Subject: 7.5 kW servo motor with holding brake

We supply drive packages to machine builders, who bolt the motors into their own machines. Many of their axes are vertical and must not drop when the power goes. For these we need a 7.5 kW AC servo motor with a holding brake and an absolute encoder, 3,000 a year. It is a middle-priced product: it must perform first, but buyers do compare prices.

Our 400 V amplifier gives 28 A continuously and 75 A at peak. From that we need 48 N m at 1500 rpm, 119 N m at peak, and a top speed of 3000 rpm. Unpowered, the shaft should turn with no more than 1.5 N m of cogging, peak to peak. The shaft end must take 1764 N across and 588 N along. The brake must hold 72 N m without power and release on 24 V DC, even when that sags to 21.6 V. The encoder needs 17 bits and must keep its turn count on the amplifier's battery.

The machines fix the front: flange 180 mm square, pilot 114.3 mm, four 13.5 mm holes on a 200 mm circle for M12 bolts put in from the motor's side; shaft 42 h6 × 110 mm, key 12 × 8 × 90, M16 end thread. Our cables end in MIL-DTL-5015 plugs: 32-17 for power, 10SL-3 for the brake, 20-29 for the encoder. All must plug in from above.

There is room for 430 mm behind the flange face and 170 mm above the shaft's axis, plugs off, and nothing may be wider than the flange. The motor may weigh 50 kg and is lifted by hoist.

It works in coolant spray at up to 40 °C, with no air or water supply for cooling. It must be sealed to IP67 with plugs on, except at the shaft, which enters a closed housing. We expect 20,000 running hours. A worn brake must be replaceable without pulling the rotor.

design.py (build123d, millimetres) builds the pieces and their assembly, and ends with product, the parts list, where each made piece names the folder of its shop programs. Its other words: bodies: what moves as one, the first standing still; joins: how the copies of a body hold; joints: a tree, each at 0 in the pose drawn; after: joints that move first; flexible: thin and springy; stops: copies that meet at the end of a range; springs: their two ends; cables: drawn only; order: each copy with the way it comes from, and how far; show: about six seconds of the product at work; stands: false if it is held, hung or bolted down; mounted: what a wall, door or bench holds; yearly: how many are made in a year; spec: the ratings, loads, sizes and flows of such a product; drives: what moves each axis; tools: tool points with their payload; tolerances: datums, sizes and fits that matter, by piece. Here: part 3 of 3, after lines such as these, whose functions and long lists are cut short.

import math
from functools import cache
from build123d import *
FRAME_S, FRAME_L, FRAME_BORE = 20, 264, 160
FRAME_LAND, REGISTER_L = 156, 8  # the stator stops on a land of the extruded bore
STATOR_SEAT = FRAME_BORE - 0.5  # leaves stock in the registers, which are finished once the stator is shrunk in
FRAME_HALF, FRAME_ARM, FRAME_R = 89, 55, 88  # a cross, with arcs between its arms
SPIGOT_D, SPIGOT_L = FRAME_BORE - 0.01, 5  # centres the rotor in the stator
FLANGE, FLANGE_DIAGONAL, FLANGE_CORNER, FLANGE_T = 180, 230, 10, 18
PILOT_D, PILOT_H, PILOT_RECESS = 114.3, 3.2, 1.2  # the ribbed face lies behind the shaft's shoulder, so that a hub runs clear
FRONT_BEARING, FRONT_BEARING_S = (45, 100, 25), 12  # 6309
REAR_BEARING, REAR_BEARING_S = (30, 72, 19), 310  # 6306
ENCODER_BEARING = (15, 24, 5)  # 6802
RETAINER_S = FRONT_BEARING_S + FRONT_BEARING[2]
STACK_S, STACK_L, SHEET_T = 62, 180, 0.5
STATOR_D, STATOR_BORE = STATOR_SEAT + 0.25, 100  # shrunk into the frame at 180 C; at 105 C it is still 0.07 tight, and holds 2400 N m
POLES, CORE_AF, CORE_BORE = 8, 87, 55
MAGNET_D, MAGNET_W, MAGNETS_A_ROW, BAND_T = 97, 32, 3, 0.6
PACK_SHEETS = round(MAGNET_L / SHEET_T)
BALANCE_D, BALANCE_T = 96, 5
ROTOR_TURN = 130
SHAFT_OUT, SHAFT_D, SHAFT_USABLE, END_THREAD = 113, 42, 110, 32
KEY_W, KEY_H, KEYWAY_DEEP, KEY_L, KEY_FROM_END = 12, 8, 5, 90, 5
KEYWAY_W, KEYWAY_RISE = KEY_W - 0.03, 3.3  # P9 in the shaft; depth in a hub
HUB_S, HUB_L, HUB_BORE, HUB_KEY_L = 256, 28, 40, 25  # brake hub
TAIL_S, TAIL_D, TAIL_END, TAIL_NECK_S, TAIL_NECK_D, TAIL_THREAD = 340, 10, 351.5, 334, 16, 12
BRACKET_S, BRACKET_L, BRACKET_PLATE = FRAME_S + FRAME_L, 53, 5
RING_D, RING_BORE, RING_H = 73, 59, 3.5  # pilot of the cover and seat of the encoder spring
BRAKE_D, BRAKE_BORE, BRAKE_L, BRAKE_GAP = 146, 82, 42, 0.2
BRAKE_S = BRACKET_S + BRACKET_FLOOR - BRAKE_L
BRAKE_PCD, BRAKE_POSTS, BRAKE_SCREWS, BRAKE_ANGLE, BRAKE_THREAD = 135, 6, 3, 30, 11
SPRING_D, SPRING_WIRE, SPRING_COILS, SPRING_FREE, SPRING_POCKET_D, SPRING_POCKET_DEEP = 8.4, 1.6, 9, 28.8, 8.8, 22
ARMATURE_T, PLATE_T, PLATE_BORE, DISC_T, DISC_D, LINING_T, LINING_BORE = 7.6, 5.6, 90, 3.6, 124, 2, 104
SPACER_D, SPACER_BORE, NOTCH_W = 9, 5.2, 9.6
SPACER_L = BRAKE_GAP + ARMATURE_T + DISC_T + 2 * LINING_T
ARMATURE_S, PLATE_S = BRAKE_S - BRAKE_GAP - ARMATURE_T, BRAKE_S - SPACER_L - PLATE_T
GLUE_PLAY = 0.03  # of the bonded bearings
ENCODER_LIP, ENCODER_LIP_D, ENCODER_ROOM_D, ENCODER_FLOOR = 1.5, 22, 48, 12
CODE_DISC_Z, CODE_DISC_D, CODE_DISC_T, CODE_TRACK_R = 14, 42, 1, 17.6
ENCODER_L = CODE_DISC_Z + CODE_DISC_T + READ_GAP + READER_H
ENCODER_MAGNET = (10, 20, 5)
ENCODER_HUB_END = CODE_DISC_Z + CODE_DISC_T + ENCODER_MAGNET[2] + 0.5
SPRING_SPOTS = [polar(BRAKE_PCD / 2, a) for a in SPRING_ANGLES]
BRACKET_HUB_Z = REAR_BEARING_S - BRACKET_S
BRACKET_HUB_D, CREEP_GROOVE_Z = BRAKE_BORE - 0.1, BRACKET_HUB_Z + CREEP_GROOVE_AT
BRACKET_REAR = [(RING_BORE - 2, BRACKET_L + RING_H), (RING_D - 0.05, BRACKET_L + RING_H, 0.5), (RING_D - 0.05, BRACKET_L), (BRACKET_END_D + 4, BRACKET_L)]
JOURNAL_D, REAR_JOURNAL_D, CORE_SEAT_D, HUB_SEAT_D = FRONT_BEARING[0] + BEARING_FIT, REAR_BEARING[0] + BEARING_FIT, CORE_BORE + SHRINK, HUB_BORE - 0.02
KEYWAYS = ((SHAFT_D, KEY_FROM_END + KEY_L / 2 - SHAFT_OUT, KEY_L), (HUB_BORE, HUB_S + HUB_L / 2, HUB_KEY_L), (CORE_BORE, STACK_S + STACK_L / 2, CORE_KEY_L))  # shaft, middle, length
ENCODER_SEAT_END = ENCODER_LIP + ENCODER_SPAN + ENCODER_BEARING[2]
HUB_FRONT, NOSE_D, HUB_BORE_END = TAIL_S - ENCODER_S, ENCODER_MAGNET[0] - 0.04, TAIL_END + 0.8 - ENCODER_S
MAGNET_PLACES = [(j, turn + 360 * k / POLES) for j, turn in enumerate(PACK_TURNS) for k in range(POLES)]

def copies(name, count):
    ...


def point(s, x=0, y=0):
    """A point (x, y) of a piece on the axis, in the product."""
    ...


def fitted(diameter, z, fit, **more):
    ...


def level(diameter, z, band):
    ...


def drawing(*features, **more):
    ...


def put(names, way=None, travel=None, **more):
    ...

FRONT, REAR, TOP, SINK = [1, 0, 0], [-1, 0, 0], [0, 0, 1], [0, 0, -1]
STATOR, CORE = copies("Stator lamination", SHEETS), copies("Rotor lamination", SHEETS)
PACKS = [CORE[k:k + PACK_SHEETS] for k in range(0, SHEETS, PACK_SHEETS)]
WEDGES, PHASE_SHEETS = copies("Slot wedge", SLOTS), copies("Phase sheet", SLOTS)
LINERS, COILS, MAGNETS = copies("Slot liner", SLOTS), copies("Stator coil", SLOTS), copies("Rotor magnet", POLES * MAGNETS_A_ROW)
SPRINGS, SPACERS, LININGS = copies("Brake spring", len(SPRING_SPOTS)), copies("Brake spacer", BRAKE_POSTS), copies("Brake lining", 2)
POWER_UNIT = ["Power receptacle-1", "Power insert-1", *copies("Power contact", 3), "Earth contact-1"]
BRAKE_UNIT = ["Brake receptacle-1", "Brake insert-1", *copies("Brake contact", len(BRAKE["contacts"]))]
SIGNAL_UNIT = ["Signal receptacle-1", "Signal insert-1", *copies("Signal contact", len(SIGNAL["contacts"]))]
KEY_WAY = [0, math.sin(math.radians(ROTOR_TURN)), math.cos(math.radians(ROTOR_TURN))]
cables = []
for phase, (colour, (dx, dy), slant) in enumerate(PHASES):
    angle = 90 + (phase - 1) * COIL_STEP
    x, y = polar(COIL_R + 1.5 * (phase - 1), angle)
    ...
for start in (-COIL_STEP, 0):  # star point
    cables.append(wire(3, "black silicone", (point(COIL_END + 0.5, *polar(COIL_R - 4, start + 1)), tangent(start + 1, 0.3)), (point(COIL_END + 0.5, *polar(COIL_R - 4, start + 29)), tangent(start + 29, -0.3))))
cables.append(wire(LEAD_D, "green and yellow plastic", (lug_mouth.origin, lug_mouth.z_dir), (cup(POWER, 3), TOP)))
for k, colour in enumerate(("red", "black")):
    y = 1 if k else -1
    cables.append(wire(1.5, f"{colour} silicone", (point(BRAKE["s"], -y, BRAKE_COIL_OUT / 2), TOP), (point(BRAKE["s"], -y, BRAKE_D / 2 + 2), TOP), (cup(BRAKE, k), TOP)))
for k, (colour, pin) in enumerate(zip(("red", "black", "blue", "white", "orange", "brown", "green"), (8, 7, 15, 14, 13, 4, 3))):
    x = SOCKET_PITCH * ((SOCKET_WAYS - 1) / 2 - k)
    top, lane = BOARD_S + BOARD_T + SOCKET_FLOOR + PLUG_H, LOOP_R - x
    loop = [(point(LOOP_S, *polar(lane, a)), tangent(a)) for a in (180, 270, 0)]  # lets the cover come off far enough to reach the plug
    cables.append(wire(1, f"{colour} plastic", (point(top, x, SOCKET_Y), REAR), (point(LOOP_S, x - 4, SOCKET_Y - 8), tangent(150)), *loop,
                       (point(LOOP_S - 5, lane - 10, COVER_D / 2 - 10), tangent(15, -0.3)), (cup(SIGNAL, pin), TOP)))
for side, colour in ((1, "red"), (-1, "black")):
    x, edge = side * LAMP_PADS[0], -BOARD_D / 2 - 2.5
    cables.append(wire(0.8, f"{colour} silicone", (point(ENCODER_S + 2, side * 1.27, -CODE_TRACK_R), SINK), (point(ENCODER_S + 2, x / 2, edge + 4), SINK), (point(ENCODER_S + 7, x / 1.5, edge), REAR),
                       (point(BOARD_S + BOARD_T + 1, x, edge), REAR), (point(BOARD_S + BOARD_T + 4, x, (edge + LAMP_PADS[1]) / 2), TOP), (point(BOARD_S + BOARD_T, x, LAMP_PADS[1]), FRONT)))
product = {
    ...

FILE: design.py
    "joins": [
        *[[a, b, "glue"] for stack in (STATOR, *PACKS) for a, b in zip(stack, stack[1:])],  # bonding varnish
        *[[sheet, "Frame-1", "press"] for sheet in STATOR],
        *[[sheet, "Shaft-1", "press"] for pack in PACKS for sheet in (pack[0], pack[-1])],
        ["Coil former-1", STATOR[0], "glue"], ["Coil former-2", STATOR[-1], "glue"],  # the impregnating resin bonds all that touches in the stator
        *[[coil, "Coil former-2", "glue"] for coil in COILS],
        *[[strip, liner, "glue"] for strips in (WEDGES, PHASE_SHEETS) for strip, liner in zip(strips, LINERS)],
        *[[magnet, PACKS[k // POLES][PACK_SHEETS // 2], "glue"] for k, magnet in enumerate(MAGNETS)],
        *[["Rotor band-1", magnet, "glue"] for magnet in MAGNETS[:POLES]],
        *[[name, "Shaft-1", "press"] for name in ("Balance ring-1", "Balance ring-2", "Front bearing inner ring-1", "Rear bearing inner ring-1", "Output key-1", "Core key-1", "Hub key-1")],
        ["Balance ring-1", CORE[0], "glue"], ["Balance ring-2", CORE[-1], "glue"],
        *[[lining, "Brake disc-1", "glue"] for lining in LININGS],
        ["Brake coil-1", "Brake body-1", "glue"], ["Bearing circlip-1", "Shaft-1", "snap"], ["Hub circlip-1", "Shaft-1", "snap"],
        *[[f"Encoder bearing {ring} ring-{k}", seat, "glue"] for ring, seat in (("outer", "Encoder body-1"), ("inner", "Encoder hub-1")) for k in (1, 2)],
        ["Encoder disc-1", "Encoder hub-1", "glue"], ["Encoder magnet-1", "Encoder hub-1", "glue"], ["Encoder lamp-1", "Encoder body-1", "glue"],
        ["Encoder socket-1", "Encoder board-1", "solder"], ["Encoder plug-1", "Encoder socket-1", "press"],  # the plug has a latch and comes out by hand
        ["Warning label-1", "Frame-1", "glue"], ["Rating label-1", "Frame-1", "glue"],
    ],
    "joints": [
        {"name": "shaft", "type": "hinge", "on": "frame", "moves": "rotor", "at": point(0), "axis": FRONT, "after": {"brake": BRAKE_GAP}},
        {"name": "brake", "type": "slide", "on": "frame", "moves": "armature", "at": point(ARMATURE_S), "axis": REAR, "range": [0, BRAKE_GAP]},
    ],
    # lining wear opens the gap; at 0.4 the disc is changed, with the brake on the bracket and both bearings left on the shaft
    "stops": [{"joint": "brake", "at": 0, "between": ["Armature-1", "Brake lining-2"]}, {"joint": "brake", "at": BRAKE_GAP, "between": ["Armature-1", "Brake body-1"]}],
    "springs": [{"copy": name, "from": ["armature", point(BRAKE_S - BRAKE_GAP, *p)], "to": ["frame", point(BRAKE_S + SPRING_POCKET_DEEP, *p)]} for name, p in zip(SPRINGS, SPRING_SPOTS)],
    "drives": [{"joint": "shaft", "by": ["Stator coil-1", "Rotor band-1"], "rated": 48, "peak": 119, "speed": 18000, "brake": True}],
    "cables": cables,
    "order": [
        # the phase sheets are laid in as the coils are drawn in
        {"group": "stator", "steps": [put(STATOR[0]), *[put(sheet, REAR, 5) for sheet in STATOR[1:]], put(LINERS, REAR, 190),
                                      put("Coil former-1", FRONT, 20), put("Coil former-2", REAR, 20), put(COILS, in_place="threaded"), put(WEDGES, REAR, 205), put(PHASE_SHEETS, REAR, 210)]},
        *[{"group": f"pack {k + 1}", "steps": [put(pack[0]), *[put(sheet, REAR, 5) for sheet in pack[1:]]]} for k, pack in enumerate(PACKS)],
        # the bearing is shut into the flange on the bench; a sleeve through the flange's opening then presses its inner ring on the shaft
        {"group": "flange", "steps": [put("Front flange-1"), put(["Front bearing outer ring-1", "Front bearing inner ring-1"], REAR, 30), put("Bearing retainer-1", REAR, 10),
                                      put(copies("Retainer screw, thread lock", 4), REAR, 25), put("Frame O-ring-1", REAR, 25)]},
        {"group": "rotor", "steps": [
            put("Shaft-1"), put("Balance ring-1", REAR, 300), put("Core key-1", KEY_WAY, 15), *[put(f"@pack {k + 1}", REAR, 300) for k in range(MAGNETS_A_ROW)], put("Balance ring-2", REAR, 115),
            *[put(magnet, [0, -math.cos(a := math.radians(ROTOR_TURN + turn)), math.sin(a)], 15) for magnet, (_, turn) in zip(MAGNETS, MAGNET_PLACES)], put("Rotor band-1", in_place="wound"),
            put("Hub key-1", KEY_WAY, 15), put("Brake hub-1", REAR, 100), put("Hub circlip-1", REAR, 70), put(["Rear bearing outer ring-1", "Rear bearing inner ring-1"], REAR, 50),
            put("@flange", FRONT, 165), put("Bearing circlip-1", FRONT, 130)]},
        # the shrink fit pulls the frame oval: when it has cooled, its registers are finished from the stator's bore, and then the rotor goes in
        put("Frame-1"), put("@stator", REAR, 240), put("@rotor", FRONT, 340), put(copies("Flange bolt", 4), FRONT, 45),
        {"group": "disc", "steps": [put("Brake disc-1"), put(LININGS[0], FRONT, 10), put(LININGS[1], REAR, 10)]},
        {"group": "brake", "steps": [put("Brake body-1"), put("Brake coil-1", FRONT, 35), put(SPRINGS, FRONT, 30), put(SPACERS, FRONT, 10), put("Armature-1", FRONT, 25),
                                     put("@disc", FRONT, 15), put("Brake plate-1", FRONT, 10), put(copies("Brake plate screw, thread lock", BRAKE_POSTS), FRONT, 35)]},
        # the brake is screwed into the open bracket, its leads drawn up through the deck; fed with 24 V, it lets its disc find the hub as the bracket goes on
        {"group": "bracket", "steps": [put("Rear bracket-1"), put("Wave washer-1", FRONT, 60), put("Bearing O-ring-1", FRONT, 45), put("@brake", FRONT, 60),
                                       put(copies("Sealing ring", BRAKE_SCREWS), REAR, 10), put(copies("Brake screw, thread lock", BRAKE_SCREWS), REAR, 20), put("Frame O-ring-2", FRONT, 25)]},
        put("@bracket", REAR, 95), put(copies("Bracket bolt", 4), REAR, 65),
        put("Lead grommet-1", TOP, 20), put("Terminal box gasket-1", TOP, 10), put([*copies("Stop washer", 4), "Earth washer-1"], TOP, 10), put("Terminal box-1", TOP, 20), put(copies("Terminal box screw, thread lock", 4), TOP, 50),
        put("Earth lug-1", TOP, 40), put("Earth lock washer-1", TOP, 40), put("Earth screw-1", TOP, 50),
        put("Power gasket-1", TOP, 10), put(POWER_UNIT, TOP, 25), put(copies("Shell earthing washer", 4), TOP, 30), put(copies("Power receptacle screw", 4), TOP, 40),
        put("Brake box gasket-1", TOP, 10), put("Brake box-1", TOP, 20), put(copies("Brake box screw, thread lock", 4), TOP, 30),
        put("Brake gasket-1", TOP, 10), put(BRAKE_UNIT, TOP, 25), put(copies("Brake receptacle screw, thread lock", 4), TOP, 30),
        # while the bearings' glue cures, a sleeve through the body's lip presses the front inner ring toward the hub's shoulder with 20 N
        {"group": "encoder", "steps": [
            put("Encoder body-1"), put("Encoder lamp-1", FRONT, 15), put(["Encoder bearing outer ring-1", "Encoder bearing inner ring-1"], REAR, 20),
            put("Encoder shim-1", REAR, 20), put(["Encoder bearing outer ring-2", "Encoder bearing inner ring-2"], REAR, 20),
            put("Encoder hub-1", REAR, 25), put("Encoder disc-1", REAR, 10), put("Encoder magnet-1", REAR, 10), put("Encoder board-1", REAR, 10), put("Encoder socket-1", REAR, 10),
            put(copies("Board screw, thread lock", 3), REAR, 12), put("Encoder spring-1", FRONT, 10), put(["Spring screw, thread lock-1", "Spring screw, thread lock-2"], FRONT, 10)]},
        put("@encoder", REAR, 20), put(["Spring screw, thread lock-3", "Spring screw, thread lock-4"], REAR, 30), put("Encoder hub screw, thread lock-1", REAR, 25), put("Encoder plug-1", REAR, 10),
        put("Cover O-ring-1", REAR, 40), put("Encoder cover-1", REAR, 45), put(copies("Cover screw, thread lock", 4), REAR, 55),
        put("Signal gasket-1", TOP, 10), put(SIGNAL_UNIT, TOP, 25), put(copies("Signal receptacle screw, thread lock", 4), TOP, 30),
        put(["Warning label-1", "Rating label-1"], TOP, 10), put(copies("Eye bolt", 2), TOP, 20), put("Output key-1", KEY_WAY, 15),
    ],
    "show": [{"move": {"brake": BRAKE_GAP}, "seconds": 0.4}, {"move": {"shaft": 230}, "seconds": 1}, {"move": {"shaft": 1310}, "seconds": 2, "steady": True},
             {"move": {"shaft": 1130}, "seconds": 0.7}, {"move": {"shaft": 0}, "seconds": 2}, {"move": {"brake": 0}, "seconds": 0.4}],
    "tools": [{"on": "Shaft-1", "at": point(-SHAFT_OUT), "payload_kg": 180}],
    "tolerances": {
        "Shaft": drawing(fitted(SHAFT_D, -SHAFT_OUT / 2, "h6", ra=0.8), fitted(CORE_SEAT_D, STACK_S + STACK_L / 2, "h5", ra=0.8),
                         fitted(JOURNAL_D, FRONT_BEARING_S + 5, "js5", ra=0.4), fitted(REAR_JOURNAL_D, REAR_BEARING_S + 5, "js5", ra=0.4),
                         fitted(HUB_SEAT_D, HUB_S + HUB_L / 2, "js6"), fitted(TAIL_D - 0.02, TAIL_S + 5, "js5", position=0.02), level((TAIL_D + TAIL_NECK_D) / 2, TAIL_S, 0.1),
                         *[{"at": [side * KEYWAY_W / 2, d / 2 - KEYWAY_DEEP + 2, z], "place": 0.02} for d, z, _ in KEYWAYS for side in (-1, 1)],
                         datums=[[(JOURNAL_D + CORE_BORE) / 4, 0, RETAINER_S], [JOURNAL_D / 2, 0, FRONT_BEARING_S + 5]]),
        "Rotor lamination": drawing(fitted(CORE_BORE, SHEET_T / 2, "H7")),
        "Stator lamination": drawing(fitted(STATOR_D, SHEET_T / 2, [0, 0.025])),
        "Balance ring": drawing(fitted(CORE_BORE, BALANCE_T / 2, "H7")),
        # the registers are gauged with the stator in
        "Frame": drawing(fitted(STATOR_SEAT, FRAME_L / 2, "H6"), *[fitted(FRAME_BORE, z, "H6", position=0.02) for z in (REGISTER_L / 2, FRAME_L - REGISTER_L / 2)],
                         level(2 * FRAME_HALF - 6, FRAME_L, 0.1), datums=[[0, FRAME_HALF - 3, 0], [STATOR_SEAT / 2, 0, FRAME_L / 2]]),
        "Front flange": drawing(fitted(PILOT_D, -PILOT_H / 2, [-0.025, 0]), fitted(SPIGOT_D, FRAME_S + 2, "js6"), fitted(FRONT_BEARING[1], FRONT_BEARING_S + 5, "JS6"),
                                datums=[[0, FLANGE / 2 - 4, 0], [PILOT_D / 2, 0, -PILOT_H / 2]]),
        "Rear bracket": drawing(fitted(SPIGOT_D, -2, "js6"), fitted(REAR_BEARING[1], BRACKET_HUB_Z + 5, "H6"), fitted(BRACKET_HUB_D, BRACKET_HUB_Z + 10, "h9"),
                                fitted(BRACKET_REAR[1][0], BRACKET_L + RING_H / 2, "h8")),
        "Encoder cover": drawing(fitted(RING_D, RING_H, "H8")),
        "Brake body": drawing(fitted(BRAKE_BORE, BRAKE_L / 2, "H8")),
        "Brake hub": drawing(fitted(HUB_BORE, HUB_L / 2, "H7")),
        # these thicknesses make the brake's gap; the spacers are faced as a set to suit, for 0.20 to 0.23
        **{name: drawing(level(d, z, band), datums=[[0, d / 2, 0]]) for name, d, z, band in (
            ("Brake spacer", SPACER_D - 2, SPACER_L, 0.02), ("Armature", DISC_D, ARMATURE_T, 0.01), ("Brake disc", LINING_BORE, DISC_T, 0.01), ("Brake lining", DISC_D - 10, LINING_T, 0.02))},
        # the rim over the bearings' lip and the disc's seat over their shoulder make the reading gap
        "Encoder body": drawing(fitted(ENCODER_BEARING[1] + GLUE_PLAY, ENCODER_FLOOR / 2, "JS7"), level(ENCODER_ROOM_D + 4, ENCODER_L, 0.03), datums=[[0, ENCODER_LIP_D / 2 + 0.5, ENCODER_LIP]]),
        "Encoder hub": drawing(fitted(TAIL_D, HUB_BORE_END / 2, "H7"), fitted(ENCODER_BEARING[0] - GLUE_PLAY, ENCODER_FLOOR / 2, "js7"), fitted(NOSE_D, ENCODER_HUB_END - 2, "js7"),
                               level(ENCODER_MAGNET[1], CODE_DISC_Z, 0.03), datums=[[0, ENCODER_BEARING[0] / 2 + 0.5, ENCODER_SEAT_END]]),
    },
    "stands": False,
    "mounted": ["Front flange-1"],
    # sealed to IP67 with its plugs on, except at the shaft, where only the bearing's own seal shuts it
    "spec": {"size": [498, 180, 240], "grams": 45000, "volts": 400, "watts": 7500, "rpm": 3000, "mates": [["Front flange-1", "PCD 200"], ["Shaft-1", "M16"]],
             "loads": [{"on": "Shaft-1", "newtons": 1764, "way": SINK, "at": point(-SHAFT_OUT)}, {"on": "Shaft-1", "newtons": 588, "way": REAR, "at": point(-SHAFT_OUT)},
                       {"joint": "shaft", "newton_metres": 119}]},
}
